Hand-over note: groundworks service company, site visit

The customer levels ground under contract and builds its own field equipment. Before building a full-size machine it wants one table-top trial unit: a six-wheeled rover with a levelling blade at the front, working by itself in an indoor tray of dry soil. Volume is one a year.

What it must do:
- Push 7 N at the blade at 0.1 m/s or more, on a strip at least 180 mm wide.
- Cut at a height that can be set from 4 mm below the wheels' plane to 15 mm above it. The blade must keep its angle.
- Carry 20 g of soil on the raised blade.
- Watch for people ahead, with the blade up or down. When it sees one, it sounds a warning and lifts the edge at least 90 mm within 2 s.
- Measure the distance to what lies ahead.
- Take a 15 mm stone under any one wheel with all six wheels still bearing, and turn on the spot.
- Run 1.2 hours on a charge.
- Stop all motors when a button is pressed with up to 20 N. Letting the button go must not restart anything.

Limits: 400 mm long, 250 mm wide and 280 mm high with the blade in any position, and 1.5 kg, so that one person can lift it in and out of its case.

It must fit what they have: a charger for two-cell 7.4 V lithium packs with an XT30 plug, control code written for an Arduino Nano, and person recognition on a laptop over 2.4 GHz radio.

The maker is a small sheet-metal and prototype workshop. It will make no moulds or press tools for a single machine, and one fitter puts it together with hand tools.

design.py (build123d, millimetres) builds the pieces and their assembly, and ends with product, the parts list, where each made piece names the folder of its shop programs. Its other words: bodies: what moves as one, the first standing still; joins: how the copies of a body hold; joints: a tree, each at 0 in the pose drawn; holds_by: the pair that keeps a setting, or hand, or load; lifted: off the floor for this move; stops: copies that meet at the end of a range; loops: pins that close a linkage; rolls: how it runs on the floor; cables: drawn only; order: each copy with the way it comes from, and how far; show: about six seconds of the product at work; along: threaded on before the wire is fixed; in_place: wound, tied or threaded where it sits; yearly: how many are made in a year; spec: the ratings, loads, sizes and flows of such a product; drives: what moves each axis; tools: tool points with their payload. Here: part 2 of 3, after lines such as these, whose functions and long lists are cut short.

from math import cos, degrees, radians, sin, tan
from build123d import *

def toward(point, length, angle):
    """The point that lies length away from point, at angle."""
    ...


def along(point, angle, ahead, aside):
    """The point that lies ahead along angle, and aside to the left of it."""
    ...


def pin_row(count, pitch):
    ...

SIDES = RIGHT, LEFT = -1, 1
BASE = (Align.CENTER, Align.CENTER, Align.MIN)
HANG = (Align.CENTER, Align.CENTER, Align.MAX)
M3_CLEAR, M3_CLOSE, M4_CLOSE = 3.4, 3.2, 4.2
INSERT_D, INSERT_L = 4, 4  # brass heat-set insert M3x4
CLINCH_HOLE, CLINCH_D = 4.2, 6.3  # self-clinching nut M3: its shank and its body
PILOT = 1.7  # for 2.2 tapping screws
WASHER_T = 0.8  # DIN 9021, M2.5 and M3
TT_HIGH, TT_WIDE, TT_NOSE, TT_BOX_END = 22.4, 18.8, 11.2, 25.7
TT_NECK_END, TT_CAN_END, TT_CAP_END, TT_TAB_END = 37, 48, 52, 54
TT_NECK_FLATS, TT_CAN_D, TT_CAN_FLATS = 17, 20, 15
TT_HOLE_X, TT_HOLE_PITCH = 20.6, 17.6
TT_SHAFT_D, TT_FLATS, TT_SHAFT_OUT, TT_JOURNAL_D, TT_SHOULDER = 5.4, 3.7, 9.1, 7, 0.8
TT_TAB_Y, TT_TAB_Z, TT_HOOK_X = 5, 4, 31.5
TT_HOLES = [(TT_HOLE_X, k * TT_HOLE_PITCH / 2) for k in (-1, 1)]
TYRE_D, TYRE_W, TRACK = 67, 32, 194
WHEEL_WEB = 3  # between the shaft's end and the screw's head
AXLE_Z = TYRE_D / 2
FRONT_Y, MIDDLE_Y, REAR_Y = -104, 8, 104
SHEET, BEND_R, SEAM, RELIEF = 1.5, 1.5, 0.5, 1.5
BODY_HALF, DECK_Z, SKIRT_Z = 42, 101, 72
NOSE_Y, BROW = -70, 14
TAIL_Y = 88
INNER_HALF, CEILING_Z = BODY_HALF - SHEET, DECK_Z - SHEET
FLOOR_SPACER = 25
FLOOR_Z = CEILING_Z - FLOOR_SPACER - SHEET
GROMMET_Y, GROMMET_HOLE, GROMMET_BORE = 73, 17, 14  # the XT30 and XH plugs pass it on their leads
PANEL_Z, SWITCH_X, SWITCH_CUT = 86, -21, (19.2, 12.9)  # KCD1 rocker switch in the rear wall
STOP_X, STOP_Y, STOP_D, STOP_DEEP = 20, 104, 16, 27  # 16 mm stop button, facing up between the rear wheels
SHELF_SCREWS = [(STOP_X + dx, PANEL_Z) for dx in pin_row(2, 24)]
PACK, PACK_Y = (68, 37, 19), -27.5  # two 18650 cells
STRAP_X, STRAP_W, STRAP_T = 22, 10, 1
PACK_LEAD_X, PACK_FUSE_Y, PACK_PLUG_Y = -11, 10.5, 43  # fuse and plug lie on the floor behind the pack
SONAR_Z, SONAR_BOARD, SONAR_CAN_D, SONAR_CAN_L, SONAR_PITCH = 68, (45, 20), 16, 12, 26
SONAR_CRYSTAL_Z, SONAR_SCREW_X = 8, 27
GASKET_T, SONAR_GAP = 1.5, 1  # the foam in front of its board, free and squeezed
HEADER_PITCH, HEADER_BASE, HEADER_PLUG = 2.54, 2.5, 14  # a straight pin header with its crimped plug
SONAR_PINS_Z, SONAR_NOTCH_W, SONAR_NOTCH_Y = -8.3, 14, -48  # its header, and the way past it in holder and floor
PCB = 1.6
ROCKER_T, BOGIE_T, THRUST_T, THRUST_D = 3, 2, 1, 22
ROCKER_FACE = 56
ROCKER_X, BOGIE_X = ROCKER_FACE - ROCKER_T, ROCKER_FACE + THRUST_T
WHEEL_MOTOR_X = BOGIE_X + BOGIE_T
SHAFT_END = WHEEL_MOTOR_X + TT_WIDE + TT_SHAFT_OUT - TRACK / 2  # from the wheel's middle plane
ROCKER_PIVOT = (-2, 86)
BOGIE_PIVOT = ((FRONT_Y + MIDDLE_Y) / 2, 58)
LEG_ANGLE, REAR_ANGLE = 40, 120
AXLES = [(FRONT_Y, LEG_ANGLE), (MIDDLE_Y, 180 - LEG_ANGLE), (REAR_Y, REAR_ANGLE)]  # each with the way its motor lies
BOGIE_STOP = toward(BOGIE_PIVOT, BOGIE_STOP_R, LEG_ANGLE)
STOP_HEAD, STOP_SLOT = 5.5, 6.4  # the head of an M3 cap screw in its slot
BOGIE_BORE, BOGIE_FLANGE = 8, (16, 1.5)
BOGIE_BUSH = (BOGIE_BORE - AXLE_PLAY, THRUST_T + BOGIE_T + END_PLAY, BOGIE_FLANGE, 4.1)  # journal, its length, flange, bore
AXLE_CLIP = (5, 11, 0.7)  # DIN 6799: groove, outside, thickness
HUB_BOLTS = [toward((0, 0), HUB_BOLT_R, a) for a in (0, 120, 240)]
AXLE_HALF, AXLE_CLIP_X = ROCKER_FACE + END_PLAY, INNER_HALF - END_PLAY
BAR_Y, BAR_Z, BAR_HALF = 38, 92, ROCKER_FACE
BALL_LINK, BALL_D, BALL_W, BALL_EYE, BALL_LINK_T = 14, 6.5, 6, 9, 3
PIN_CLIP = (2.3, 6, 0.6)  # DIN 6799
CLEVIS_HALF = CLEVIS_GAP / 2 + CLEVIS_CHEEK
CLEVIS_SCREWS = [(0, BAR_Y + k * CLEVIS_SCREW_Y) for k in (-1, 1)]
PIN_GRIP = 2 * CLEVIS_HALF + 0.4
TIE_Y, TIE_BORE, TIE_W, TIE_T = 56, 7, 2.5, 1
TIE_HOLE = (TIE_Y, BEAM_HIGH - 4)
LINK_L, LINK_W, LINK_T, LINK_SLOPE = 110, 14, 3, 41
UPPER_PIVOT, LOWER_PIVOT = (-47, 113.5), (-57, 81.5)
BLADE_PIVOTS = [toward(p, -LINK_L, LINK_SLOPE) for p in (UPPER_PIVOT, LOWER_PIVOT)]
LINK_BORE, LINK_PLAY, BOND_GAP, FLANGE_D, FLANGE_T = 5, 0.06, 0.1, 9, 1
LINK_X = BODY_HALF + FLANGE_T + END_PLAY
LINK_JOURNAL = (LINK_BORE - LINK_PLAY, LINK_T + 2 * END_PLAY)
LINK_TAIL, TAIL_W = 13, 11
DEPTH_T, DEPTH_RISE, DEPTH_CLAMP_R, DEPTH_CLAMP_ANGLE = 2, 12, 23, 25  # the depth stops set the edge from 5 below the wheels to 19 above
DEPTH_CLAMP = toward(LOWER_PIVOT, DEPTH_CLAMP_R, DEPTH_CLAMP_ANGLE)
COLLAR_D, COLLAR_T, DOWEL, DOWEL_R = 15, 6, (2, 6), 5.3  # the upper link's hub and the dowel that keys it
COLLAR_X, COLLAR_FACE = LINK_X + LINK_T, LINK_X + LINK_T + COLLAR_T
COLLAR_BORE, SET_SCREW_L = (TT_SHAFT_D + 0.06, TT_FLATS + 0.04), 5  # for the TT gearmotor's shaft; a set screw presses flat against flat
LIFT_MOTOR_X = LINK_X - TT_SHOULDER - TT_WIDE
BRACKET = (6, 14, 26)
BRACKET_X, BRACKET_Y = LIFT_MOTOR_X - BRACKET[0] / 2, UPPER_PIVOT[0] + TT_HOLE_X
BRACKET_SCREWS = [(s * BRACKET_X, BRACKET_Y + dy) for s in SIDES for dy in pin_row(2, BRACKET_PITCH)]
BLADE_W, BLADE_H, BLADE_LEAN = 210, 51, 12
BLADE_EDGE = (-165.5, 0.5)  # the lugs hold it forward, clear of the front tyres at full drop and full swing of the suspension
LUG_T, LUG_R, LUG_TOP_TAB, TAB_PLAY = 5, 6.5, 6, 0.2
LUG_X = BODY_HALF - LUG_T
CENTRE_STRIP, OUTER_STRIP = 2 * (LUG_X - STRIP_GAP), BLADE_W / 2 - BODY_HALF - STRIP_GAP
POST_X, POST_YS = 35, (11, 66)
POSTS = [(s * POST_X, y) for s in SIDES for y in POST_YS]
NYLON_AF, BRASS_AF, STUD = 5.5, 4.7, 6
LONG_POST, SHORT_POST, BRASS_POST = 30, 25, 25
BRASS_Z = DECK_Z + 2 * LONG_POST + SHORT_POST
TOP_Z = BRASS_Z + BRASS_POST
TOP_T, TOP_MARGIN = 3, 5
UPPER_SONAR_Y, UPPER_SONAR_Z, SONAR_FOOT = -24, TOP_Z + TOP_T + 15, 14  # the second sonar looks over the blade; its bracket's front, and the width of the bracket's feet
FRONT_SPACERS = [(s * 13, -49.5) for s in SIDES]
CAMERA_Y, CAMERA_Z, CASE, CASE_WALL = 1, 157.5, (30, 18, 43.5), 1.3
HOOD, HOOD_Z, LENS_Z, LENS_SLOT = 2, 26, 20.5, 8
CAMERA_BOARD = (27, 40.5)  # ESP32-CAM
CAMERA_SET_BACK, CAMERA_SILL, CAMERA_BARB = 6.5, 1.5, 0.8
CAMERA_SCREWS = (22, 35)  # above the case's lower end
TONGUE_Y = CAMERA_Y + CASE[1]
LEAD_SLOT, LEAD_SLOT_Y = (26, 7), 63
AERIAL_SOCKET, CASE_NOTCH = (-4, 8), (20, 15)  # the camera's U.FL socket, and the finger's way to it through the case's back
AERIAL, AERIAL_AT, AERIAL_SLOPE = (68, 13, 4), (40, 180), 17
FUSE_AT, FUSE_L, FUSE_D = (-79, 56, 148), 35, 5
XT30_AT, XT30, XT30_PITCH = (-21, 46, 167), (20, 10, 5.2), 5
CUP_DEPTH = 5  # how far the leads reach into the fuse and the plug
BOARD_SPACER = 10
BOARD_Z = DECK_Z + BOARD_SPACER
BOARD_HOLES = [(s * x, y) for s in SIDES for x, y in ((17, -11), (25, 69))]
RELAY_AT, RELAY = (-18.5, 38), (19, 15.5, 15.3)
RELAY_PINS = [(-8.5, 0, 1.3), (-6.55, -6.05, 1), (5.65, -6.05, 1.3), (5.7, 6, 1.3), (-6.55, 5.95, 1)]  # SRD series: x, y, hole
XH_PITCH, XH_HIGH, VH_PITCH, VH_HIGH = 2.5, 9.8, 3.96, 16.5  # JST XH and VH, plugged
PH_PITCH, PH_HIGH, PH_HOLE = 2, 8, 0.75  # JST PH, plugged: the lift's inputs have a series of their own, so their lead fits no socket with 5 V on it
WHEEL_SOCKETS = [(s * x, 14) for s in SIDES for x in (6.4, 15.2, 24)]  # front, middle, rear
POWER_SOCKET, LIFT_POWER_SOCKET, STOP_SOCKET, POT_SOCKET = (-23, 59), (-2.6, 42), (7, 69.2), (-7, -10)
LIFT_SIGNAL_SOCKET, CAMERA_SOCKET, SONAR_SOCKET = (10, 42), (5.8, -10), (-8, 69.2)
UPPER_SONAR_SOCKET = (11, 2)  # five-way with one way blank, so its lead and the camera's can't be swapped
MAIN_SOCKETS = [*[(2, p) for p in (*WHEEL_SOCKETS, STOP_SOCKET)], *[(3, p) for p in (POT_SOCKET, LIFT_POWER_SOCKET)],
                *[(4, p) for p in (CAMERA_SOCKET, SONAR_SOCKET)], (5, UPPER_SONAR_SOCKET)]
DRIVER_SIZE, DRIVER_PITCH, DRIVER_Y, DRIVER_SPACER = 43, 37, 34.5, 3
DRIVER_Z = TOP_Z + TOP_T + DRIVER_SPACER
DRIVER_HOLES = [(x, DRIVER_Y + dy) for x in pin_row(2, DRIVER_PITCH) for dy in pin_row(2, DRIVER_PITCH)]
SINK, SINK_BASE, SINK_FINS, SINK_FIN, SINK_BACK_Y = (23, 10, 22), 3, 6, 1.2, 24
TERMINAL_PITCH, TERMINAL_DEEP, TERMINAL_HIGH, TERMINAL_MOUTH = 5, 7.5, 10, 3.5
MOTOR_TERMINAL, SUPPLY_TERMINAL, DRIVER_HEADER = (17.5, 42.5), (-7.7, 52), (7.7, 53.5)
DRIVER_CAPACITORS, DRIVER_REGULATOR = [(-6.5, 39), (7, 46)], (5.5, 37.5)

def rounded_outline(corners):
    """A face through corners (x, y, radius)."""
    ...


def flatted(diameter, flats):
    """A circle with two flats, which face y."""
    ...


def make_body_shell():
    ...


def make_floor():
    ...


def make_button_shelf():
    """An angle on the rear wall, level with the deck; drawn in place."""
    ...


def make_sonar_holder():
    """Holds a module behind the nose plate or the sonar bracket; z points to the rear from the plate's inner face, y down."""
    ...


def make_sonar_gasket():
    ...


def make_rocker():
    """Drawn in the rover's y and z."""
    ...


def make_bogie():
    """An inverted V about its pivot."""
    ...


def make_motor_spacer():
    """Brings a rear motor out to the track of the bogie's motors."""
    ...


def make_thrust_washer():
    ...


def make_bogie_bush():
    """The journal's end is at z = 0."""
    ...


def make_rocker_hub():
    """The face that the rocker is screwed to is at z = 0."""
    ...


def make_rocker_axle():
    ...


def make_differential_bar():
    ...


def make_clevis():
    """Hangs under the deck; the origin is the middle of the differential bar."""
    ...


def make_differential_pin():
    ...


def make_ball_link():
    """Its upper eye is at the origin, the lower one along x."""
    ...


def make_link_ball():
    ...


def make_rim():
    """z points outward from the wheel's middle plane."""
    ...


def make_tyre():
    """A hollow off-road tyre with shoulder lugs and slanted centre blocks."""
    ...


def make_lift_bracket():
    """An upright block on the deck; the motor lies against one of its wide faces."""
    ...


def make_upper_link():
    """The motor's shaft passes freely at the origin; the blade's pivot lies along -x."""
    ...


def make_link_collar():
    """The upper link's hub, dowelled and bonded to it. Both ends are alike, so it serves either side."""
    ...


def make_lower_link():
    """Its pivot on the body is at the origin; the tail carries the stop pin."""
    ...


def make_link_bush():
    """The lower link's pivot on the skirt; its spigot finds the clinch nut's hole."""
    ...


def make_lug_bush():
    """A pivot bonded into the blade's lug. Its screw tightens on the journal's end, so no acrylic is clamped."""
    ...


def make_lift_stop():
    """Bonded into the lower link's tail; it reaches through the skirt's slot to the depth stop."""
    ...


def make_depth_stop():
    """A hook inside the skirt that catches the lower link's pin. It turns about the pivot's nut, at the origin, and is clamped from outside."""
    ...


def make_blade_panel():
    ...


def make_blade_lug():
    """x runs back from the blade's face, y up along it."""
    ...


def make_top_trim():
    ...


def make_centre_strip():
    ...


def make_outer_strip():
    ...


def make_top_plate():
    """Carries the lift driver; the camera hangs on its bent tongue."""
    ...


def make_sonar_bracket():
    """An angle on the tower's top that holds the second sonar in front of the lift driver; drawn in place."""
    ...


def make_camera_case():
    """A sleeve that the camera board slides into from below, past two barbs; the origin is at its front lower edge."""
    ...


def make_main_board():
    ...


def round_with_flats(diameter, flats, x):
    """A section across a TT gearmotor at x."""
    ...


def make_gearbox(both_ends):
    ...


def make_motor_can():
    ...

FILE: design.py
def make_motor_cap():
    """The end cap with its two solder tabs, and the strap that holds the can."""
    cap = round_with_flats(TT_CAN_D, TT_CAN_FLATS, TT_CAN_END)
    with BuildPart() as part:
        extrude(cap, TT_CAP_END - TT_CAN_END)
        fillet(part.faces().sort_by(Axis.X)[-1].edges(), 1)
        with Locations(Plane((TT_CAP_END, 0, TT_WIDE / 2), z_dir=(1, 0, 0))):
            Cylinder(3.2, 1.5, align=BASE)
        with Locations([(TT_NECK_END, 0, TT_WIDE / 2 + k * (TT_CAN_FLATS / 2 + 0.5)) for k in (-1, 1)]):
            Box(TT_CAP_END - TT_NECK_END - 1, 9, 1, align=(Align.MIN, Align.CENTER, Align.CENTER))
        with BuildSketch(*[Plane.XY.offset(TT_WIDE / 2 + k * (TT_NECK_FLATS / 2 + 0.4)) for k in (-1, 1)]):  # the strap's eyes
            with Locations((TT_HOOK_X + 2.5, 0)):
                RectangleRounded(11, 9, 1.5)
            with Locations((TT_HOOK_X + 1.5, 0)):
                Rectangle(5, 4.4, mode=Mode.SUBTRACT)
        extrude(amount=0.4, both=True)
        with Locations([(TT_CAP_END, k * TT_TAB_Y, TT_TAB_Z) for k in (-1, 1)]):
            Box(2 * (TT_TAB_END - TT_CAP_END), 2, 0.5)
    return part.part


def make_motor_shaft(both_ends):
    end = Plane.XY.offset(TT_WIDE / 2) * flatted(TT_SHAFT_D, TT_FLATS)
    foot, top = -TT_SHOULDER if both_ends else 1.7, TT_WIDE + TT_SHAFT_OUT
    with BuildPart() as part:
        extrude(end, TT_WIDE / 2 + TT_SHAFT_OUT, both=both_ends)
        with Locations((0, 0, foot)):
            Cylinder(TT_JOURNAL_D / 2, TT_WIDE + TT_SHOULDER - foot, align=BASE)
        with Locations((0, 0, TT_WIDE / 2)):
            Cylinder(8, 4)
        with Locations((0, 0, top)):
            Hole(PILOT / 2, 9)
    return part.part


def make_angle_sensor():
    """A hollow-shaft potentiometer on its carrier; x runs from the shaft to the screw, z toward the motor."""
    with BuildPart() as part:
        with BuildSketch():
            SlotCenterPoint((TT_HOLE_X / 2, 0), (0, 0), 12)
            with Locations((TT_HOLE_X, 0)):
                Circle(M3_CLOSE / 2, mode=Mode.SUBTRACT)
        extrude(amount=-PCB)
        Cylinder(6, 3.5, align=BASE)
        with Locations((9.5, 0, -PCB)):
            Box(5, 8, 4, align=HANG)
        Hole(4.05)
    return part.part


def make_sensor_rotor():
    bore = flatted(TT_SHAFT_D - 0.04, TT_FLATS - 0.04)  # a push fit
    with BuildPart() as part:
        with BuildSketch(Plane.XY.offset(-PCB)):
            Circle(4)
            add(bore, mode=Mode.SUBTRACT)
        extrude(amount=PCB + 3.5)
    return part.part


def make_sonar():
    """z points forward from the board's face."""
    with BuildPart() as part:
        Box(*SONAR_BOARD, PCB, align=HANG)
        with GridLocations(SONAR_PITCH, 0, 2, 1):
            Cylinder(SONAR_CAN_D / 2, SONAR_CAN_L, align=BASE)
        fillet(part.edges().group_by(Axis.Z)[-1], 0.6)
        with Locations([(s * SONAR_PITCH / 2, 0, SONAR_CAN_L) for s in SIDES]):
            Hole(6.4, 1.2)
        with BuildSketch():
            with Locations((0, SONAR_CRYSTAL_Z)):
                SlotOverall(10, 3.6)
        extrude(amount=2.5)
        with Locations((0, SONAR_PINS_Z, -PCB)):  # its header, with the lead's plug on it
            Box(4 * HEADER_PITCH, HEADER_PITCH, HEADER_BASE + HEADER_PLUG, align=HANG)
        with Locations([(s * 13, 0, -PCB) for s in SIDES]):
            Box(4, 9, 1.5, align=HANG)
    return part.part


def make_sonar_mesh():
    with BuildPart() as part:
        Cylinder(6.4, 0.4, align=BASE)
    return part.part


def make_camera():
    """ESP32-CAM; the origin is that of its case."""
    back = CAMERA_SET_BACK + PCB
    with BuildPart() as part:
        with Locations((0, CAMERA_SET_BACK + PCB / 2, CAMERA_SILL)):
            Box(CAMERA_BOARD[0], PCB, CAMERA_BOARD[1], align=BASE)
        with Locations((0, CAMERA_SET_BACK - 0.9, 31)):  # card slot
            Box(14, 1.8, 15)
        with Locations((0, CAMERA_SET_BACK - 0.9, 8)):  # flex socket
            Box(16, 1.8, 5)
        with Locations((0, CAMERA_SET_BACK - 2.3, LENS_Z)):  # image sensor and lens
            Box(8.5, 4.6, 8.5)
        with Locations(Plane((0, CAMERA_SET_BACK, LENS_Z), z_dir=(0, -1, 0))):
            Cylinder(3.5, CAMERA_SET_BACK + 0.5, align=BASE)
        with Locations(Plane((0, -0.5, LENS_Z), z_dir=(0, -1, 0))):
            Hole(1.5, 0.6)
        with Locations((0, back + 1.5, 15)):  # radio module
            Box(16, 3, 24)
        with Locations(facing_rear(AERIAL_SOCKET[0], back + 3, AERIAL_SOCKET[1])):  # U.FL socket and plug
            Cylinder(1.3, 2, align=BASE)
        with Locations([(s * 11.3, back + 4, 15) for s in SIDES]):  # header rows; the four leads are soldered to them
            Box(2.5, 8, 20)
    return part.part


def make_aerial():
    with BuildPart() as part:
        with BuildSketch():
            RectangleRounded(*AERIAL[:2], 3)
        extrude(amount=AERIAL[2])
        fillet(part.edges().group_by(Axis.Z)[-1], 1)
    return part.part


def make_battery():
    with BuildPart() as part:
        with BuildSketch(Plane.YZ):
            SlotOverall(*PACK[1:], align=(Align.CENTER, Align.MIN))
        extrude(amount=PACK[0] / 2, both=True)
        fillet(part.faces().filter_by(Axis.X).edges(), 1)
    return part.part


def make_battery_strap():
    """Round the pack and through the floor, whose upper face is at z = 0."""
    half, high = PACK[1] / 2, PACK[2]
    loop = lambda t: rounded_outline([(-half - t, -SHEET - t, 0.2 + t), (half + t, -SHEET - t, 0.2 + t),
                                      (half + t, high + t, high / 2 + t), (-half - t, high + t, high / 2 + t)])
    band = Plane.YZ * (loop(STRAP_T) - loop(0))
    with BuildPart() as part:
        extrude(band, STRAP_W / 2, both=True)
    return part.part


def make_plugged_socket(pins, pitch=XH_PITCH, high=XH_HIGH, deep=5.75, pin_d=0.7):
    """A JST header with its keyed plug in it; the board's face is at z = 0."""
    wide = (pins + 1) * pitch
    with BuildPart() as part:
        with Locations((0, -0.5, 0)):
            Box(wide, deep, high - 2.8, align=BASE)
            Box(wide - 1.6, deep - 1.6, high, align=BASE)
        with Locations([(s * (wide / 2 - 1.5), deep / 2 - 1.1, 0) for s in SIDES]):  # keys
            Box(0.8, 1.2, high - 1, align=BASE)
        with Locations([(x, 0) for x in pin_row(pins, pitch)]):
            Cylinder(pin_d / 2, 3.2, align=HANG)
    return part.part


def make_relay():
    with BuildPart() as part:
        Box(*RELAY, align=BASE)
        fillet(part.edges().group_by(Axis.Z)[-1], 0.5)
        for x, y, d in RELAY_PINS:
            with Locations((x, y)):
                Cylinder(d / 2 - 0.15, 3.5, align=HANG)
    return part.part


def make_driver_board():
    with BuildPart() as part:
        with BuildSketch():
            with Locations((0, DRIVER_Y)):
                RectangleRounded(DRIVER_SIZE, DRIVER_SIZE, 1)
            with Locations(DRIVER_HOLES):
                Circle(M3_CLOSE / 2, mode=Mode.SUBTRACT)
        extrude(amount=PCB)
    return part.part


def make_heat_sink():
    """The base's back face is at y = 0."""
    wide, deep, high = SINK
    with BuildPart() as part:
        with BuildSketch():
            Rectangle(wide, SINK_BASE, align=(Align.CENTER, Align.MAX))
            with GridLocations((wide - SINK_FIN) / (SINK_FINS - 1), 0, SINK_FINS, 1):
                Rectangle(SINK_FIN, deep, align=(Align.CENTER, Align.MAX))
        extrude(amount=high)
    return part.part


def make_bridge_chip():
    """L298 in its Multiwatt case, screwed to the heat sink; the back of its tab is at y = 0, the board's face at z = 0."""
    upright = (Align.CENTER, Align.MIN, Align.MIN)
    with BuildPart() as part:
        with Locations((0, 0, 3.5)):
            Box(20, 1.6, 17.5, align=upright)
            Box(20, 4.8, 10.7, align=upright)
        with Locations([(x, 3.4 + 1.1 * (-1) ** k, 0) for k, x in enumerate(pin_row(15, 1.27))]):
            Box(0.7, 0.5, 3.5, align=BASE)
        with Locations(facing_rear(0, 1.6, 18)):
            Cylinder(2.7, 2, align=BASE)
        with Locations((0, 3.6, 18)):
            Box(3, 2, 0.7, mode=Mode.SUBTRACT)
            Box(0.7, 2, 3, mode=Mode.SUBTRACT)
    return part.part


def make_terminal(ways):
    """A screw terminal whose mouths face +y."""
    with BuildPart() as part:
        Box(ways * TERMINAL_PITCH, TERMINAL_DEEP, TERMINAL_HIGH, align=BASE)
        chamfer(part.edges().filter_by(Axis.X).group_by(Axis.Z)[-1], 1.2)
        with Locations([facing_rear(x, TERMINAL_DEEP / 2, TERMINAL_MOUTH) for x in pin_row(ways, TERMINAL_PITCH)]):
            Hole(1.3, TERMINAL_DEEP / 2)
        with Locations([(x, 0, TERMINAL_HIGH) for x in pin_row(ways, TERMINAL_PITCH)]):
            Hole(1.8, 1)
            Box(0.7, 3, 3.6, mode=Mode.SUBTRACT)
    return part.part


def make_driver_header():
    """Four inputs with their plug, between the two enable jumpers."""
    with BuildPart() as part:
        Box(6 * HEADER_PITCH, HEADER_PITCH, HEADER_BASE, align=BASE)
        Box(4 * HEADER_PITCH, HEADER_PITCH, HEADER_BASE + HEADER_PLUG, align=BASE)
        with Locations([(s * 2.5 * HEADER_PITCH, -HEADER_PITCH / 2, 0) for s in SIDES]):
            Box(HEADER_PITCH - 0.3, 2 * HEADER_PITCH, 8.5, align=BASE)
    return part.part


def make_driver_capacitor():
    with BuildPart() as part:
        Cylinder(4, 10.5, align=BASE)
        fillet(part.edges().sort_by(Axis.Z)[-1], 0.6)
        Box(8.3, 8.3, 1.5, align=BASE)
    return part.part


def make_chip(wide, deep, high):
    with BuildPart() as part:
        Box(wide, deep, high, align=BASE)
    return part.part


def make_inline_fuse():
    with BuildPart() as part:
        Cylinder(FUSE_D / 2, FUSE_L)
        chamfer(part.edges().filter_by(GeomType.CIRCLE), 1.2)
        with Locations(Pos(0, 0, FUSE_L / 2), Pos(0, 0, -FUSE_L / 2) * Rot(180, 0, 0)):
            Hole(0.85, CUP_DEPTH)
    return part.part


def make_xt30():
    with BuildPart() as part:
        with BuildSketch(Plane.YZ):
            RectangleRounded(*XT30[1:], 1.8)
        extrude(amount=XT30[0] / 2, both=True)
        with Locations([Plane((s * XT30[0] / 2, y, 0), z_dir=(s, 0, 0)) for s in SIDES for y in pin_row(2, XT30_PITCH)]):
            Hole(0.95, CUP_DEPTH)
        with Locations([(x, 0, s * XT30[2] / 2) for s in SIDES for x in (-7, -5, 0, 5, 7)]):  # grip grooves and the seam
            Box(0.6, XT30[1], 0.8, mode=Mode.SUBTRACT)
    return part.part


def make_cable_tie(bore):
    """A loop about z, its head and tail toward x."""
    outer = bore / 2 + TIE_T
    with BuildPart() as part:
        with BuildSketch():
            Circle(outer)
            Circle(bore / 2, mode=Mode.SUBTRACT)
            with Locations((outer, 0)):
                Rectangle(14, TIE_T, align=(Align.MIN, Align.CENTER))
        extrude(amount=TIE_W / 2, both=True)
        with Locations((outer + 1.2, 0)):
            Box(3.6, 4, 4.4)
    return part.part


def make_grommet():
    """The deck's upper face is at z = 0."""
    with BuildPart() as part:
        Cylinder(GROMMET_HOLE / 2, SHEET, align=HANG)
        with Locations((0, 0, 0.6), (0, 0, -SHEET - 0.6)):
            Cylinder(GROMMET_HOLE / 2 + 1, 1.2)
        Hole(GROMMET_BORE / 2)
    return part.part


def make_rocker_switch():
    with BuildPart() as part:
        Box(19, 12.7, 11, align=HANG)
        Box(21, 15, 2, align=BASE)
        with BuildSketch(Plane.XZ):
            Polygon((-8.3, 2), (8.3, 2), (8.3, 5.1), (-8.3, 3.1), align=None)
        extrude(amount=5, both=True)
        with GridLocations(7, 0, 2, 1):
            Box(0.8, 4.8, 17.1, align=HANG)
    return part.part


def make_stop_button():
    with BuildPart() as part:
        with Locations((0, 0, 9)):
            Cylinder(12, 7, align=BASE)
        fillet(part.edges().sort_by(Axis.Z)[-1], 4)
        Cylinder(9, 4, align=BASE)
        Cylinder(6, 9, align=BASE)
        Cylinder(STOP_D / 2, 10, align=HANG)
        Cylinder(7, 21, align=HANG)
        with GridLocations(6, 0, 2, 1):
            Box(0.5, 2.8, STOP_DEEP, align=HANG)
    return part.part


# ---------------------------------------------------------------- standard fasteners
def screw(d, length, head_d, head_h, crown, key):
    with BuildPart() as part:
        Cylinder(head_d / 2, head_h, align=BASE)
        fillet(part.edges().sort_by(Axis.Z)[-1], crown)
        Cylinder(d / 2, length, align=HANG)
        chamfer(part.edges().sort_by(Axis.Z)[0], 0.12 * d)
        with BuildSketch(Plane.XY.offset(head_h)):
            if key:
                RegularPolygon(key / 2, 6, major_radius=False)
            else:
                Rectangle(d, d / 4)
                Rectangle(d / 4, d)
        extrude(amount=-0.55 * head_h, mode=Mode.SUBTRACT)
    return part.part


def make_button_screw(d, length):
    """ISO 7380"""
    return screw(d, length, 1.9 * d, 0.55 * d, 0.46 * d, {3: 2, 4: 2.5}[d])


def make_flanged_screw(length):
    """ISO 7380-2 M3"""
    plain = make_button_screw(3, length)
    with BuildPart() as part:
        add(plain)
        Cylinder(3.45, 0.7, align=BASE)
    return part.part


def make_set_screw():
    """ISO 4026 M3"""
    with BuildPart() as part:
        Cylinder(1.5, SET_SCREW_L, align=HANG)
        chamfer(part.edges().sort_by(Axis.Z)[0], 0.36)
        with BuildSketch():
            RegularPolygon(0.75, 6, major_radius=False)
        extrude(amount=-2, mode=Mode.SUBTRACT)
    return part.part


def make_dowel():
    """ISO 2338"""
    with BuildPart() as part:
        Cylinder(DOWEL[0] / 2, DOWEL[1], align=BASE)
        chamfer(part.edges().filter_by(GeomType.CIRCLE), 0.2)
    return part.part


def make_clinch_nut():
    with BuildPart() as part:
        Cylinder(CLINCH_D / 2, 1.5, align=BASE)
        Cylinder(CLINCH_HOLE / 2, 0.9, align=HANG)
        Hole(1.5)
    return part.part


def make_cap_screw(length):
    """ISO 4762 M3"""
    return screw(3, length, STOP_HEAD, 3, 0.3, 2.5)


def make_pan_screw(d, length):
    """A tapping screw"""
    return screw(d, length, 1.9 * d, 0.8 * d, 0.4 * d, None)


def make_nut(d, flats, high, ring=0):
    """ring: the height of a locknut's nylon collar."""
    with BuildPart() as part:
        with BuildSketch():
            RegularPolygon(flats / 2, 6, major_radius=False)
        extrude(amount=high)
        if ring:
            Cylinder(flats / 2 - 0.2, high + ring, align=BASE)
            fillet(part.edges().sort_by(Axis.Z)[-1], 0.5)
        Hole(d / 2)
    return part.part


def make_washer(bore, outside, thick):
    with BuildPart() as part:
        Cylinder(outside / 2, thick, align=BASE)
        Hole(bore / 2)
    return part.part


def make_insert():
    with BuildPart() as part:
        Cylinder(INSERT_D / 2, INSERT_L, align=HANG)
        Hole(1.5)
    return part.part


def make_e_clip(groove, outside, thick):
    with BuildPart() as part:
        with BuildSketch():
            Circle(outside / 2)
            Circle(groove / 2, mode=Mode.SUBTRACT)
            Rectangle(outside, 0.85 * groove, align=(Align.MIN, Align.CENTER), mode=Mode.SUBTRACT)
        extrude(amount=thick)
    return part.part


def make_spacer(flats, length, stud=False):
    """A hexagon M3 spacer on z = 0, tapped through, or with a stud below and tapped at the top."""
    with BuildPart() as part:
        with BuildSketch():
            RegularPolygon(flats / 2, 6, major_radius=False, rotation=30)
        extrude(amount=length)
        chamfer(part.faces().filter_by(Axis.Z).edges(), 0.2)
        if stud:
            Cylinder(1.5, STUD, align=HANG)
        with Locations((0, 0, length)):
            Hole(1.5, STUD + 2 if stud else length)
    return part.part


# ---------------------------------------------------------------- places
def outward(side, x, at, angle=0):
    """At x on that side and at (y, z), with z pointing outward and x at angle from +y toward +z."""
    return Location(Plane((side * x, *at), x_dir=(0, cos(radians(angle)), sin(radians(angle))), z_dir=(side, 0, 0)))


def inward(side, x, at, angle=0):
    return outward(side, x, at, angle) * Rot(180, 0, 0)


def plate(side, x, thick, at=(0, 0), angle=0):
    """A flat piece with its inner face at x, the same way up on both sides."""
    return outward(LEFT, x if side == LEFT else -x - thick, at, angle)


def facing_down(x, y, z):
    return Pos(x, y, z) * Rot(180, 0, 0)


def facing_front(x, y, z):
    return Pos(x, y, z) * Rot(90, 0, 0)


def facing_rear(x, y, z):
    return Pos(x, y, z) * Rot(-90, 0, 0)


WHEELS = [(s, (y, AXLE_Z), angle) for s in SIDES for y, angle in AXLES]
WHEEL_MOTORS = [outward(s, WHEEL_MOTOR_X, at, angle) for s, at, angle in WHEELS]
LIFT_MOTORS = [outward(s, LIFT_MOTOR_X, UPPER_PIVOT) for s in SIDES]
BLADE = Pos(0, *BLADE_EDGE) * Rot(90 - BLADE_LEAN, 0, 0)
SONAR_FACES = [(NOSE_Y, SONAR_Z), (UPPER_SONAR_Y, UPPER_SONAR_Z)]  # the plates that the two sonars look through
SONARS = [facing_front(0, y + SHEET + SONAR_GAP, z) for y, z in SONAR_FACES]
SENSOR = outward(RIGHT, LIFT_MOTOR_X - BRACKET[0], UPPER_PIVOT)
CAMERA = Pos(0, CAMERA_Y, CAMERA_Z)
AERIAL_PLACE = outward(RIGHT, POST_X + NYLON_AF / 2, AERIAL_AT, AERIAL_SLOPE)
BOARD_TOP, DRIVER_TOP, FLOOR_TOP = BOARD_Z + PCB, DRIVER_Z + PCB, FLOOR_Z + SHEET
PACK_FUSE = (PACK_LEAD_X - XT30_PITCH / 2, PACK_FUSE_Y, FLOOR_TOP + FUSE_D / 2)
PACK_PLUG = (PACK_LEAD_X, PACK_PLUG_Y, FLOOR_TOP + XT30[2] / 2)
LIFT_STOP = toward(LOWER_PIVOT, LINK_TAIL, LINK_SLOPE)
UPPER_BALL, LOWER_BALL, BALL_X = (BAR_Y, BAR_Z), (BAR_Y, BAR_Z - BALL_LINK), BAR_HALF + BALL_W / 2
ROCKER_TIE = (ROCKER_X + ROCKER_T / 2, TIE_Y, TIE_HOLE[1] + (TIE_BORE + TIE_T) / 2)
BUNDLE_TIE, BUNDLE_SLOPE, BUNDLE_D = (65, -14, 86), 20, 3.2
ARCH_TIES = {RIGHT: [Plane((-30, 24, 150), x_dir=(0, -1, 0), z_dir=(-1, 0, 0)), Plane((-56, 32, 113), x_dir=(-1, 0, 0), z_dir=(0, 0, -1))],  # z runs with the wheels' leads
             LEFT: [Plane((56, 13, 160), x_dir=(0, 1, 0), z_dir=(3, 0, -1)), Plane((70, 8, 134), x_dir=(0, 1, 0), z_dir=(0, 0, -1))]}
ARCH_D = 4.6
LOOP_TIE = Plane((-29, MOTOR_TERMINAL[1], 232), x_dir=(1, 0, 0), z_dir=(0, 0, -1))
UPPER_LINKS = [plate(s, LINK_X, LINK_T, UPPER_PIVOT, LINK_SLOPE) for s in SIDES]
COLLARS = [plate(s, COLLAR_X, COLLAR_T, UPPER_PIVOT, LINK_SLOPE) for s in SIDES]
MOTOR_TERMINALS = [Pos(s * MOTOR_TERMINAL[0], MOTOR_TERMINAL[1], DRIVER_TOP) * Rot(0, 0, -90 * s) for s in SIDES]
DRIVER_SUPPLY = Pos(*SUPPLY_TERMINAL, DRIVER_TOP)

if __name__ == "__main__":
    def motor_holes(wheels):
        return [(s, along(at, angle, *hole)) for s, at, angle in wheels for hole in TT_HOLES]

    bogie_holes, rear_holes = motor_holes(WHEELS[0:2] + WHEELS[3:5]), motor_holes(WHEELS[2::3])
    lift_holes = motor_holes([(s, UPPER_PIVOT, 0) for s in SIDES])
    blade_pivots = [(s, p) for s in SIDES for p in BLADE_PIVOTS]
    hub_places = [outward(s, ROCKER_X, ROCKER_PIVOT) for s in SIDES]
    link_face, bogie_face = BODY_HALF + FLANGE_T + LINK_JOURNAL[1], ROCKER_FACE + BOGIE_BUSH[1] + BOGIE_FLANGE[1]
    m3x6, m3x8, m3x12, m3x14, m3x25, m3x30 = (make_button_screw(3, n) for n in (6, 8, 12, 14, 25, 30))
    nut, locknut, clinch_nut, insert = make_nut(3, 5.5, 2.4), make_nut(3, 5.5, 2.4, 1.6), make_clinch_nut(), make_insert()
    m4x14, m4_locknut, tapper, tapper_washer = make_button_screw(4, 14), make_nut(4, 7, 3.2, 1.8), make_pan_screw(2.2, 9.5), make_washer(2.7, 8, WASHER_T)
    gearbox, shaft, can, cap = make_gearbox(False), make_motor_shaft(False), make_motor_can(), make_motor_cap()
    flanged_m3x6, arch_tie = make_flanged_screw(6), make_cable_tie(ARCH_D)

    def each(piece, places):
        return [place * piece for place in places]

    assembly = Compound(children=[
        # body
        make_body_shell(),  # Body shell-1
        Pos(0, 0, FLOOR_Z) * make_floor(),  # Floor-1
        *each(make_spacer(BRASS_AF, FLOOR_SPACER), [Pos(*p, FLOOR_TOP) for p in POSTS + FRONT_SPACERS]),  # Floor spacer
        *each(m3x6, [facing_down(*p, FLOOR_Z) for p in POSTS + FRONT_SPACERS]),  # Floor screw
        *each(m3x6, [Pos(*p, DECK_Z) for p in FRONT_SPACERS]),  # Deck screw
        Pos(0, PACK_Y, FLOOR_TOP) * make_battery(),  # Battery-1
        *each(make_battery_strap(), [Pos(s * STRAP_X, PACK_Y, FLOOR_TOP) for s in SIDES]),  # Battery strap
        facing_rear(*PACK_FUSE) * make_inline_fuse(),  # Pack fuse-1
        Pos(*PACK_PLUG) * Rot(0, 0, 90) * make_xt30(),  # Pack plug-1
        Pos(0, GROMMET_Y, DECK_Z) * make_grommet(),  # Grommet-1
        facing_rear(SWITCH_X, TAIL_Y, PANEL_Z) * make_rocker_switch(),  # Main switch-1
        make_button_shelf(),  # Button shelf-1
        *each(clinch_nut, [facing_front(x, TAIL_Y - SHEET, z) for x, z in SHELF_SCREWS]),  # Shelf nut
        *each(m3x6, [facing_rear(x, TAIL_Y + SHEET, z) for x, z in SHELF_SCREWS]),  # Shelf screw
        Pos(STOP_X, STOP_Y, DECK_Z) * make_stop_button(),  # Stop button-1
        facing_down(STOP_X, STOP_Y, CEILING_Z) * make_nut(STOP_D, 19, 4),  # Button ring-1
        *each(make_sonar(), SONARS),  # Sonar
        *each(make_sonar_mesh(), [sonar * Pos(s * SONAR_PITCH / 2, 0, SONAR_CAN_L - 1.2) for sonar in SONARS for s in SIDES]),  # Sonar mesh
        *each(make_sonar_gasket(), [sonar * Pos(0, 0, SONAR_GAP - GASKET_T) for sonar in SONARS]),  # Sonar gasket
        *each(make_sonar_holder(), [facing_rear(0, y + SHEET, z) for y, z in SONAR_FACES]),  # Sonar holder
        *each(insert, [facing_front(s * SONAR_SCREW_X, y + SHEET, z) for y, z in SONAR_FACES for s in SIDES]),  # Holder insert
        *each(m3x6, [facing_front(s * SONAR_SCREW_X, y, z) for y, z in SONAR_FACES for s in SIDES]),  # Holder screw
        # differential
        Pos(0, BAR_Y, BAR_Z) * make_clevis(),  # Clevis-1
        *each(insert, [Pos(*p, CEILING_Z) for p in CLEVIS_SCREWS]),  # Clevis insert
        *each(m3x6, [Pos(*p, DECK_Z) for p in CLEVIS_SCREWS]),  # Clevis screw
        Pos(0, BAR_Y, BAR_Z) * make_differential_bar(),  # Differential bar-1
        facing_rear(0, BAR_Y - CLEVIS_HALF, BAR_Z) * make_differential_pin(),  # Differential pin-1
        facing_rear(0, BAR_Y - CLEVIS_HALF + PIN_GRIP, BAR_Z) * Rot(0, 0, -90) * make_e_clip(*PIN_CLIP),  # Pin clip-1
        *each(make_ball_link(), [outward(s, BALL_X, UPPER_BALL, -90) for s in SIDES]),  # Ball link
        *each(make_link_ball(), [outward(s, BALL_X, at) for s in SIDES for at in (UPPER_BALL, LOWER_BALL)]),  # Link ball
        *each(m3x12, [outward(s, BAR_HALF + BALL_W, UPPER_BALL) for s in SIDES]),  # Upper ball screw
        *each(m3x14, [outward(s, ROCKER_FACE + BALL_W, LOWER_BALL) for s in SIDES]),  # Lower ball screw
        *each(locknut, [inward(s, ROCKER_X, LOWER_BALL) for s in SIDES]),  # Ball nut
        # rockers and bogies
        outward(LEFT, 0, ROCKER_PIVOT) * make_rocker_axle(),  # Rocker axle-1
        *each(make_e_clip(*AXLE_CLIP), [inward(s, AXLE_CLIP_X, ROCKER_PIVOT, 90) for s in SIDES]),  # Axle clip
        *each(make_washer(3.2, 9, WASHER_T), [outward(s, AXLE_HALF, ROCKER_PIVOT) for s in SIDES]),  # Axle washer
        *each(m3x8, [outward(s, AXLE_HALF + WASHER_T, ROCKER_PIVOT) for s in SIDES]),  # Axle screw
        *each(make_rocker(), [plate(s, ROCKER_X, ROCKER_T) for s in SIDES]),  # Rocker
        *each(make_rocker_hub(), hub_places),  # Rocker hub
        *each(m3x12, [place * Pos(*bolt, ROCKER_T) for place in hub_places for bolt in HUB_BOLTS]),  # Hub screw
        *each(make_bogie(), [plate(s, BOGIE_X, BOGIE_T, BOGIE_PIVOT) for s in SIDES]),  # Bogie
        *each(make_thrust_washer(), [outward(s, ROCKER_FACE, BOGIE_PIVOT) for s in SIDES]),  # Thrust washer
        *each(make_bogie_bush(), [outward(s, ROCKER_FACE, BOGIE_PIVOT) for s in SIDES]),  # Bogie bush
        *each(m4x14, [outward(s, bogie_face, BOGIE_PIVOT) for s in SIDES]),  # Bogie screw
        *each(m4_locknut, [inward(s, ROCKER_X, BOGIE_PIVOT) for s in SIDES]),  # Bogie nut
        *each(make_cap_screw(8), [outward(s, ROCKER_FACE, BOGIE_STOP) for s in SIDES]),  # Bogie stop
        *each(locknut, [inward(s, ROCKER_X, BOGIE_STOP) for s in SIDES]),  # Bogie stop nut
        *each(make_cable_tie(TIE_BORE), [facing_front(s * ROCKER_TIE[0], *ROCKER_TIE[1:]) * Rot(0, 0, 90 - s * 20) for s in SIDES]),  # Rocker tie
        *each(make_cable_tie(BUNDLE_D), [Pos(s * BUNDLE_TIE[0], *BUNDLE_TIE[1:]) * Rot(BUNDLE_SLOPE - 90, 0, 0) * Rot(0, 0, -90) for s in SIDES]),  # Bundle tie
        *each(arch_tie, [plane.location for plane in (*ARCH_TIES[RIGHT], ARCH_TIES[LEFT][0])]),  # White tie
        ARCH_TIES[LEFT][1].location * arch_tie,  # Arch tie-1
        LOOP_TIE.location * make_cable_tie(2.6),  # Loop tie-1
        # wheels and their drives
        *each(gearbox, WHEEL_MOTORS),  # Wheel gearbox
        *each(can, WHEEL_MOTORS),  # Wheel motor can
        *each(cap, WHEEL_MOTORS),  # Wheel motor cap
        *each(shaft, WHEEL_MOTORS),  # Wheel shaft
        *each(m3x25, [outward(s, WHEEL_MOTOR_X + TT_WIDE, at) for s, at in bogie_holes]),  # Bogie motor screw
        *each(locknut, [inward(s, BOGIE_X, at) for s, at in bogie_holes]),  # Bogie motor nut

        *each(make_motor_spacer(), [outward(s, ROCKER_FACE, (REAR_Y, AXLE_Z), REAR_ANGLE) for s in SIDES]),  # Motor spacer
        *each(m3x30, [outward(s, WHEEL_MOTOR_X + TT_WIDE, at) for s, at in rear_holes]),  # Rear motor screw
        *each(locknut, [inward(s, ROCKER_X, at) for s, at in rear_holes]),  # Rear motor nut
        *each(make_rim(), [outward(s, TRACK / 2, at, angle) for s, at, angle in WHEELS]),  # Rim
        *each(make_tyre(), [outward(s, TRACK / 2, at) for s, at, _ in WHEELS]),  # Tyre
        *each(tapper, [outward(s, TRACK / 2 + SHAFT_END + WHEEL_WEB, at) for s, at, _ in WHEELS]),  # Wheel screw
        # lift
        *each(make_lift_bracket(), [Pos(s * BRACKET_X, BRACKET_Y, DECK_Z) for s in SIDES]),  # Lift bracket
        *each(m3x6, [facing_down(*p, CEILING_Z) for p in BRACKET_SCREWS]),  # Bracket screw
        LIFT_MOTORS[0] * make_gearbox(True),  # Right lift gearbox-1
        LIFT_MOTORS[0] * can,  # Right lift motor can-1
        LIFT_MOTORS[0] * cap,  # Right lift motor cap-1
        outward(RIGHT, LIFT_MOTOR_X, UPPER_PIVOT, LINK_SLOPE) * make_motor_shaft(True),  # Right lift shaft-1
        LIFT_MOTORS[1] * gearbox,  # Left lift gearbox-1
        LIFT_MOTORS[1] * can,  # Left lift motor can-1
        LIFT_MOTORS[1] * cap,  # Left lift motor cap-1
        outward(LEFT, LIFT_MOTOR_X, UPPER_PIVOT, LINK_SLOPE) * shaft,  # Left lift shaft-1
        *each(m3x25, [outward(s, LIFT_MOTOR_X + TT_WIDE, at) for s, at in lift_holes]),  # Lift motor screw
        SENSOR * make_angle_sensor(),  # Angle sensor-1
        outward(RIGHT, LIFT_MOTOR_X - BRACKET[0], UPPER_PIVOT, LINK_SLOPE) * make_sensor_rotor(),  # Sensor rotor-1
        SENSOR * facing_down(TT_HOLE_X, 0, -PCB) * m3x6,  # Sensor screw-1
        *each(make_upper_link(), UPPER_LINKS),  # Upper link
        *each(make_link_collar(), COLLARS),  # Link collar
        *each(make_dowel(), [outward(s, LINK_X, toward(UPPER_PIVOT, -DOWEL_R, LINK_SLOPE)) for s in SIDES]),  # Collar dowel
        *each(make_set_screw(), [place * facing_rear(0, TT_FLATS / 2 + SET_SCREW_L, COLLAR_T / 2) for place in COLLARS]),  # Collar set screw
        *each(tapper_washer, [outward(s, COLLAR_FACE, UPPER_PIVOT) for s in SIDES]),  # Collar washer
        *each(tapper, [outward(s, COLLAR_FACE + WASHER_T, UPPER_PIVOT) for s in SIDES]),  # Collar screw
        *each(make_lower_link(), [plate(s, LINK_X, LINK_T, LOWER_PIVOT, LINK_SLOPE) for s in SIDES]),  # Lower link
        *each(make_lift_stop(), [inward(s, LINK_X, LIFT_STOP) for s in SIDES]),  # Lift stop
        *each(make_link_bush(), [outward(s, BODY_HALF, LOWER_PIVOT) for s in SIDES]),  # Link bush
        *each(make_flanged_screw(8), [outward(s, link_face, LOWER_PIVOT) for s in SIDES]),  # Body pivot screw
        *each(clinch_nut, [inward(s, INNER_HALF, LOWER_PIVOT) for s in SIDES]),  # Body pivot nut
        *each(make_depth_stop(), [plate(s, INNER_HALF - DEPTH_T, DEPTH_T, LOWER_PIVOT) for s in SIDES]),  # Depth stop
        *each(clinch_nut, [inward(s, INNER_HALF - DEPTH_T, DEPTH_CLAMP) for s in SIDES]),  # Depth nut
        *each(flanged_m3x6, [outward(s, BODY_HALF, DEPTH_CLAMP) for s in SIDES]),  # Depth screw
        *each(make_lug_bush(), [outward(s, BODY_HALF, at) for s, at in blade_pivots]),  # Lug bush
        *each(flanged_m3x6, [outward(s, link_face, at) for s, at in blade_pivots]),  # Blade pivot screw
        # blade
        BLADE * make_blade_panel(),  # Blade panel-1
        *each(make_blade_lug(), [plate(s, LUG_X, LUG_T, BLADE_EDGE, -BLADE_LEAN) for s in SIDES]),  # Blade lug
        BLADE * make_top_trim(),  # Top trim-1
        BLADE * make_centre_strip(),  # Centre strip-1
        *each(make_outer_strip(), [BLADE * Pos(s * (BLADE_W - OUTER_STRIP) / 2, 0, 0) for s in SIDES]),  # Outer strip
        # main board
        *each(make_spacer(NYLON_AF, BOARD_SPACER, True), [Pos(*p, DECK_Z) for p in BOARD_HOLES]),  # Board spacer
        *each(nut, [facing_down(*p, CEILING_Z) for p in BOARD_HOLES]),  # Spacer nut
        Pos(0, 0, BOARD_Z) * make_main_board(),  # Main board-1
        *each(m3x8, [Pos(*p, BOARD_TOP) for p in BOARD_HOLES]),  # Board screw
        Pos(*RELAY_AT, BOARD_TOP) * make_relay(),  # Relay-1
        Pos(*POWER_SOCKET, BOARD_TOP) * make_plugged_socket(2, VH_PITCH, VH_HIGH, 8.5, 1.4),  # Power plug-1
        *each(make_plugged_socket(2), [Pos(*p, BOARD_TOP) for pins, p in MAIN_SOCKETS if pins == 2]),  # Two-way plug
        *each(make_plugged_socket(3), [Pos(*p, BOARD_TOP) for pins, p in MAIN_SOCKETS if pins == 3]),  # Three-way plug
        *each(make_plugged_socket(4), [Pos(*p, BOARD_TOP) for pins, p in MAIN_SOCKETS if pins == 4]),  # Four-way plug
        Pos(*UPPER_SONAR_SOCKET, BOARD_TOP) * make_plugged_socket(5),  # Five-way plug-1
        Pos(*LIFT_SIGNAL_SOCKET, BOARD_TOP) * make_plugged_socket(4, PH_PITCH, PH_HIGH, 4.5, 0.5),  # Lift signal plug-1
        # tower
        *each(make_spacer(NYLON_AF, LONG_POST, True), [Pos(*p, DECK_Z + k * LONG_POST) for k in (0, 1) for p in POSTS]),  # Long post
        *each(make_spacer(NYLON_AF, SHORT_POST, True), [Pos(*p, BRASS_Z - SHORT_POST) for p in POSTS]),  # Short post
        *each(make_spacer(BRASS_AF, BRASS_POST, True), [Pos(*p, BRASS_Z) for p in POSTS]),  # Brass post
        Pos(0, 0, TOP_Z) * make_top_plate(),  # Top plate-1
        make_sonar_bracket(),  # Sonar bracket-1
        *each(m3x8, [Pos(*p, TOP_Z + TOP_T + SHEET * (p[1] == POST_YS[0])) for p in POSTS]),  # Top screw
        *each(make_washer(3.2, 6, DRIVER_SPACER), [Pos(*p, TOP_Z + TOP_T) for p in DRIVER_HOLES]),  # Driver spacer
        Pos(0, 0, DRIVER_Z) * make_driver_board(),  # Driver board-1
        *each(m3x14, [Pos(*p, DRIVER_TOP) for p in DRIVER_HOLES]),  # Driver screw
        *each(locknut, [facing_down(*p, TOP_Z) for p in DRIVER_HOLES]),  # Driver nut
        Pos(0, SINK_BACK_Y, DRIVER_TOP) * make_heat_sink(),  # Heat sink-1
        Pos(0, SINK_BACK_Y, DRIVER_TOP) * make_bridge_chip(),  # Bridge chip-1
        *each(make_terminal(2), MOTOR_TERMINALS),  # Motor terminal
        DRIVER_SUPPLY * make_terminal(3),  # Supply terminal-1
        Pos(*DRIVER_HEADER, DRIVER_TOP) * make_driver_header(),  # Driver header-1
        *each(make_driver_capacitor(), [Pos(*p, DRIVER_TOP) for p in DRIVER_CAPACITORS]),  # Driver capacitor
        *each(make_chip(4.5, 2.6, 2.2), [Pos(s * MOTOR_TERMINAL[0], DRIVER_Y - 6 + dy, DRIVER_TOP) for s in SIDES for dy in pin_row(4, 4)]),  # Driver diode
        Pos(*DRIVER_REGULATOR, DRIVER_TOP) * make_chip(6.5, 6, 2.3),  # Driver regulator-1
        CAMERA * make_camera_case(),  # Camera case-1
        CAMERA * make_camera(),  # Camera-1
        *each(tapper_washer, [facing_rear(0, TONGUE_Y + TOP_T, CAMERA_Z + z) for z in CAMERA_SCREWS]),  # Camera washer
        *each(tapper, [facing_rear(0, TONGUE_Y + TOP_T + WASHER_T, CAMERA_Z + z) for z in CAMERA_SCREWS]),  # Camera screw
        AERIAL_PLACE * make_aerial(),  # Aerial-1
        outward(LEFT, FUSE_AT[0], FUSE_AT[1:]) * make_inline_fuse(),  # Lift fuse-1
        Pos(*XT30_AT) * Rot(90, 0, 0) * make_xt30(),  # Battery plug-1
    ])


# ---------------------------------------------------------------- leads
SIDE_NAMES = {RIGHT: "right", LEFT: "left"}
WHEEL_NAMES = [f"{SIDE_NAMES[s]} {axle} wheel" for s in SIDES for axle in ("front", "middle", "rear")]
THIN, HEAVY, MULTICORE = 1.2, 1.8, 2  # 24 AWG, 18 AWG, sheathed signal lead


def lead(d, colour, *way):
    """A lead through points; a name among them is the body that carries the points after it."""
    body, bodies, points = "frame", [], []
    for item in way:
        if isinstance(item, str):
            body = item
        else:
            bodies.append(body)
            points.append(Vector(item))
    steps = [(b - a) / (b - a).length ** 2 for a, b in zip(points, points[1:])]
    headings = [(a + b).normalized() for a, b in zip(steps[:1] + steps, steps + steps[-1:])]
    return {"d": d, "finish": f"{colour} plastic", "through": [[b, [round(v, 2) for v in p], [round(v, 3) for v in h]] for b, p, h in zip(bodies, points, headings)]}


def plug(socket, dx=0, face=BOARD_TOP, high=XH_HIGH):
    """The first two points of a lead that rises from a plug."""
    return [(socket[0] + dx, socket[1], face + high + rise) for rise in (0, 2)]


def into_terminal(terminal, dx):
    """The last points of a lead that is clamped in a screw terminal."""
    return [tuple((terminal * Pos(dx, y, TERMINAL_MOUTH)).position) for y in (TERMINAL_DEEP / 2 + 1, 0)]


def through_tie(tie, across, aside):
    return [tuple(tie.from_local_coords((across, aside, run))) for run in (-2, 2)]


def motor_tab(motor, pole, ahead=0, out=0):
    return tuple((motor * Pos(TT_TAB_END + ahead, pole * TT_TAB_Y, TT_TAB_Z + out)).position)


def wheel_lead(k, pole):
    """From its plug out between the posts, down through a tie on the rocker, and with slack to the motor."""
    side, axle = WHEELS[k][0], k % 3
    rocker, bogie = (f"{SIDE_NAMES[side]} {name}" for name in ("rocker", "bogie"))
    layer, row = (1 - axle) * 1.5, pole * 0.7
    at = lambda x, y, z: (side * x, y, z)
    upper, lower = (through_tie(tie, *place) for tie, place in zip(ARCH_TIES[side], ((row, layer), (layer, row) if side == RIGHT else (row, layer))))
    arches = {RIGHT: [*upper, at(51 + layer, 30 + row, 138 + layer), *lower], LEFT: [at(34, 21 + row, 157 + layer), *upper, at(67 + layer, 10 + row, 149), *lower]}
    tab = [motor_tab(WHEEL_MOTORS[k], pole, ahead) for ahead in (2, 0)]
    start = plug(WHEEL_SOCKETS[k], pole * XH_PITCH / 2) + arches[side]
    if axle == 2:
        x, y, z = ROCKER_TIE[0] + row, ROCKER_TIE[1], ROCKER_TIE[2] + 1.6
        way = [rocker, at(x, y - 10, z + 11), at(x, y - 2, z + 0.2), at(x, y + 2, z + 0.2), motor_tab(WHEEL_MOTORS[k], pole, 9, -2), *tab]
    else:
        x, (y, z) = BUNDLE_TIE[0] + (0.5 - axle) * 1.4, toward(BUNDLE_TIE[1:], row, BUNDLE_SLOPE - 90)
        tie = [at(x, *toward((y, z), reach, BUNDLE_SLOPE)) for reach in (20, 2, -2)]
        loop = [at(x + 1 + row, -36, 89 - row), motor_tab(WHEEL_MOTORS[k], pole, 14)] if axle == 0 else [at(x - 1.5 + row, -35, 86 - row), motor_tab(WHEEL_MOTORS[k], pole, 10, 2)]
        way = [rocker, *tie, bogie, *loop, *tab]
    return lead(THIN, "white" if pole > 0 else "black", *start, *way)


def lift_motor_lead(k, pole):
    """From a solder tab up the tower to the lift driver. The motors face each other, so red goes to opposite tabs."""
    side, tab = SIDES[k], motor_tab(LIFT_MOTORS[k], pole, -0.5)
    row, x, z = pole * 0.7, tab[0], tab[2]
    start = [tab, (x - side * 1.5, tab[1], z + 0.3), (x - side * 5.5, tab[1], z + 5.5), (side * 22 + row, 7.5 + row, 135)]
    dx = pole * TERMINAL_PITCH / 2
    y = MOTOR_TERMINAL[1] - side * dx
    ways = {RIGHT: [(-22, 24 + row, 172), (-32, 35 + row, 200), (-43, 40 + row, 212), (-45, 42 + row, 234), (-37, 42.5 + row, 246), *through_tie(LOOP_TIE, 0, -row), (-27, y, 224)],
            LEFT: [(20, 30 + row, 165), (9 + row, LEAD_SLOT_Y, TOP_Z - 8), (9 + row, LEAD_SLOT_Y, TOP_Z + 6), (20, 61 + row, 224), (29 + dx / 2, 54, 223), (28 + dx / 2, y + 2, 222)]}
    colour = "white" if pole * side > 0 else "red"
    return lead(THIN, colour, *start, *ways[side], *into_terminal(MOTOR_TERMINALS[k], dx))


def through_grommet(dx, dy):
    return [(dx, GROMMET_Y + dy, z) for z in (CEILING_Z - 2, DECK_Z + 2)]


def xt30_cup(end, pole):
    """The last points of a lead that is soldered into the battery plug."""
    return [(XT30_AT[0] + end * (XT30[0] / 2 + run), XT30_AT[1], XT30_AT[2] + pole * XT30_PITCH / 2) for run in (1, 0, -CUP_DEPTH)]


def battery_lead(pole):
    """From the grommet to the XT30 plug."""
    return [*through_grommet(-1.5 + pole, 3.5), (-2 + pole, 77, 122), (6 + 1.3 * pole, 68, 150), (2 + pole, XT30_AT[1] + 7, XT30_AT[2] + pole * 2.5 - 1), *xt30_cup(1, pole)]


def inlet_lead(pole):
    """From the XT30 plug to the main board."""
    return [*xt30_cup(-1, pole)[::-1], (XT30_AT[0] - 20 - 2 * pole, XT30_AT[1] + 2, 156), (POWER_SOCKET[0] - 5 - 1.5 * pole, POWER_SOCKET[1] - 2, 141 - pole),
            *plug(POWER_SOCKET, -pole * VH_PITCH / 2, high=VH_HIGH)[::-1]]


def fuse_cup(end):
    return [(FUSE_AT[0] + end * (FUSE_L / 2 + run), *FUSE_AT[1:]) for run in (1, 0, -CUP_DEPTH)]


def from_pack(pole):
    return PACK_LEAD_X - pole * XT30_PITCH / 2, PACK_Y + PACK[1] / 2 - 3.5, PACK_PLUG[2]


def pack_fuse_cup(end):
    return PACK_FUSE[0], PACK_FUSE_Y + end * (FUSE_L / 2 - CUP_DEPTH), PACK_FUSE[2]


def pack_plug_cup(end, pole):
    return [(PACK_LEAD_X - pole * XT30_PITCH / 2, PACK_PLUG_Y + end * (XT30[0] / 2 + run), PACK_PLUG[2]) for run in (1, 0, -CUP_DEPTH)]


def switch_tab(pole):
    return [(SWITCH_X + pole * 3.5, TAIL_Y - 17.1 - run, PANEL_Z) for run in (2, 0)]


def up_the_tower(socket, dx, slot_x, high=XH_HIGH):
    """From a plug on the main board through the top plate's slot."""
    return [*plug(socket, dx, high=high), (slot_x, 41, 150), (slot_x, 39, 168), (slot_x, LEAD_SLOT_Y, TOP_Z - 6), (slot_x, LEAD_SLOT_Y + 1, TOP_Z + TOP_T + 1)]


fuse_y = FUSE_AT[1]
sonar_plug, upper_sonar_plug = [[tuple((sonar * Pos(0, SONAR_PINS_Z, -PCB - HEADER_BASE - HEADER_PLUG - run)).position) for run in (0, 1)] for sonar in SONARS]
sensor_plug = tuple((SENSOR * Pos(9.5, 0, -PCB - 4)).position)
coax_x, coax_y, coax_z = AERIAL_SOCKET[0], CAMERA_Y + CAMERA_SET_BACK + PCB + 5, CAMERA_Z + AERIAL_SOCKET[1]
aerial_end = [tuple((AERIAL_PLACE * Pos(AERIAL[0] / 2 + run, 0, AERIAL[2] / 2)).position) for run in (3, 0)]
LEADS = [
    *[wheel_lead(k, pole) for k in range(6) for pole in (-1, 1)],
    *[lift_motor_lead(k, pole) for k in range(2) for pole in (-1, 1)],
    # the pack with its fuse and plug; the loops behind the plug let the floor down 60 before it is pulled; main switch and stop button
    lead(HEAVY, "red", from_pack(1), pack_fuse_cup(-1)),
    lead(HEAVY, "red", pack_fuse_cup(1), *pack_plug_cup(-1, 1)),
    lead(HEAVY, "black", from_pack(-1), *pack_plug_cup(-1, -1)),
    lead(HEAVY, "red", *pack_plug_cup(1, 1)[::-1], (-10, 61, 77), (0, 64, 77), (20, 66, 78), (29, 59, 82), (20, 52, 86), (0, 55, 86), (-13, 60, 86), *switch_tab(1)),
    lead(HEAVY, "red", *switch_tab(-1)[::-1], (-23, 61, 89), (-14, 60, 92), (-5, 68, 91), *battery_lead(1)),
    lead(HEAVY, "black", *pack_plug_cup(1, -1)[::-1], (-5, 59, 78), (4, 61, 80), (22, 70, 81), (28, 77, 82), (20, 83, 84), (4, 82, 85), (-2, 78, 91), *battery_lead(-1)),
    *[lead(HEAVY, colour, *inlet_lead(pole)) for colour, pole in (("red", 1), ("black", -1))],
    *[lead(THIN, "yellow", *[(STOP_X + 3 * k, STOP_Y - run, DECK_Z - STOP_DEEP + 1) for run in (1.4, 3)], (STOP_X - 6 + 3 * k, 94 - k, 76), (1, 95 - k, 80 - k), (-1, 94 - k, 98),
           (3 + k, 86, 119), (STOP_SOCKET[0] + k, 76.5, 129.5), *plug(STOP_SOCKET, k * XH_PITCH / 2)[::-1]) for k in (-1, 1)],
    # lift driver: fused supply, return and 5 V; its four inputs
    lead(1.6, "red", *plug(LIFT_POWER_SOCKET, -XH_PITCH), (-14, 51, 150), (-36, fuse_y, 152), *fuse_cup(1)),
    lead(1.6, "red", *fuse_cup(-1)[::-1], (-107, fuse_y, 157), (-100, fuse_y, 170), (-77, fuse_y, 189), (-46, fuse_y, 214), (-31, 60, 224),
         (-18, 64, 223), *into_terminal(DRIVER_SUPPLY, -TERMINAL_PITCH)),
    *[lead(d, colour, *up_the_tower(LIFT_POWER_SOCKET, k * XH_PITCH, x), (x, 61, 221), *into_terminal(DRIVER_SUPPLY, k * TERMINAL_PITCH))
      for k, (d, colour, x) in enumerate(((1.6, "black", -8), (THIN, "orange", -4)))],
    *[lead(THIN, colour, *up_the_tower(LIFT_SIGNAL_SOCKET, pin_x, 2 + dx * 0.7, PH_HIGH), (4 + dx, LEAD_SLOT_Y + 1, 234), (6.5 + dx, 59.5, 241.5),
           *plug(DRIVER_HEADER, dx, DRIVER_TOP, HEADER_BASE + HEADER_PLUG)[::-1])
      for colour, pin_x, dx in zip(("red", "orange", "orange", "purple"), pin_row(4, PH_PITCH), pin_row(4, XH_PITCH))],
    # camera: 5 V, ground, transmit, receive; its aerial
    *[lead(THIN, colour, *plug(CAMERA_SOCKET, dx), (x * 0.6 + dx, -2, 141), (x, CAMERA_Y + y, CAMERA_Z - 1), (x, CAMERA_Y + y, CAMERA_Z + 5))
      for colour, dx, x, y in zip(("orange", "black", "purple", "brown"), pin_row(4, XH_PITCH), (-11.3, -11.3, 11.3, 11.3), (11, 14, 14, 11))],
    lead(1.1, "black", (coax_x, coax_y, coax_z), (coax_x - 1, TONGUE_Y + 1, coax_z - 1), (-12, 24, 163), (-19, 16, 163), (-19, 3, 172), (-21, -1, 188),
         (-31, -2, 200), (-44, -1, 211), (-47, 16, 224), (-47, 48, 230), (-46, 76, 224), (-42, 86, 204), *aerial_end),
    # sonars and angle sensor
    lead(MULTICORE, "grey", *upper_sonar_plug, (4.5, 2.6, 218), (12, 2, 211), (20, 2, 200), (19.5, 2, 175), (18, 3, 150), (14.5, 2.5, 135), *plug(UPPER_SONAR_SOCKET)[::-1]),
    lead(MULTICORE, "grey", *sonar_plug, (0, -43, 65), (0, -49, 71), (0, -53, 79), (0, -52, 90), (0, -43, 96), (2, -12, 96), (12, 14, 85), (12, BAR_Y, 81), (10, 58, 83), (4, 72, 89),
         *through_grommet(3, 3), (2, 79, 112), (-1, 84, 125), (-5, 77, 132), *plug(SONAR_SOCKET)[::-1]),
    lead(MULTICORE, "black", sensor_plug, (sensor_plug[0] + 2, *sensor_plug[1:]), (-2, -34, 121), (-4, -25, 134), (-6.5, -14, 133), *plug(POT_SOCKET)[::-1]),
]


# ---------------------------------------------------------------- product
def copies(name, *numbers):
    return [f"{name}-{n}" for n in numbers]


def first(name, count):
    return copies(name, *range(1, count + 1))


def made(folder, material, finish, **more):
    return {"folder": folder, "material": material, "finish": finish, **more}
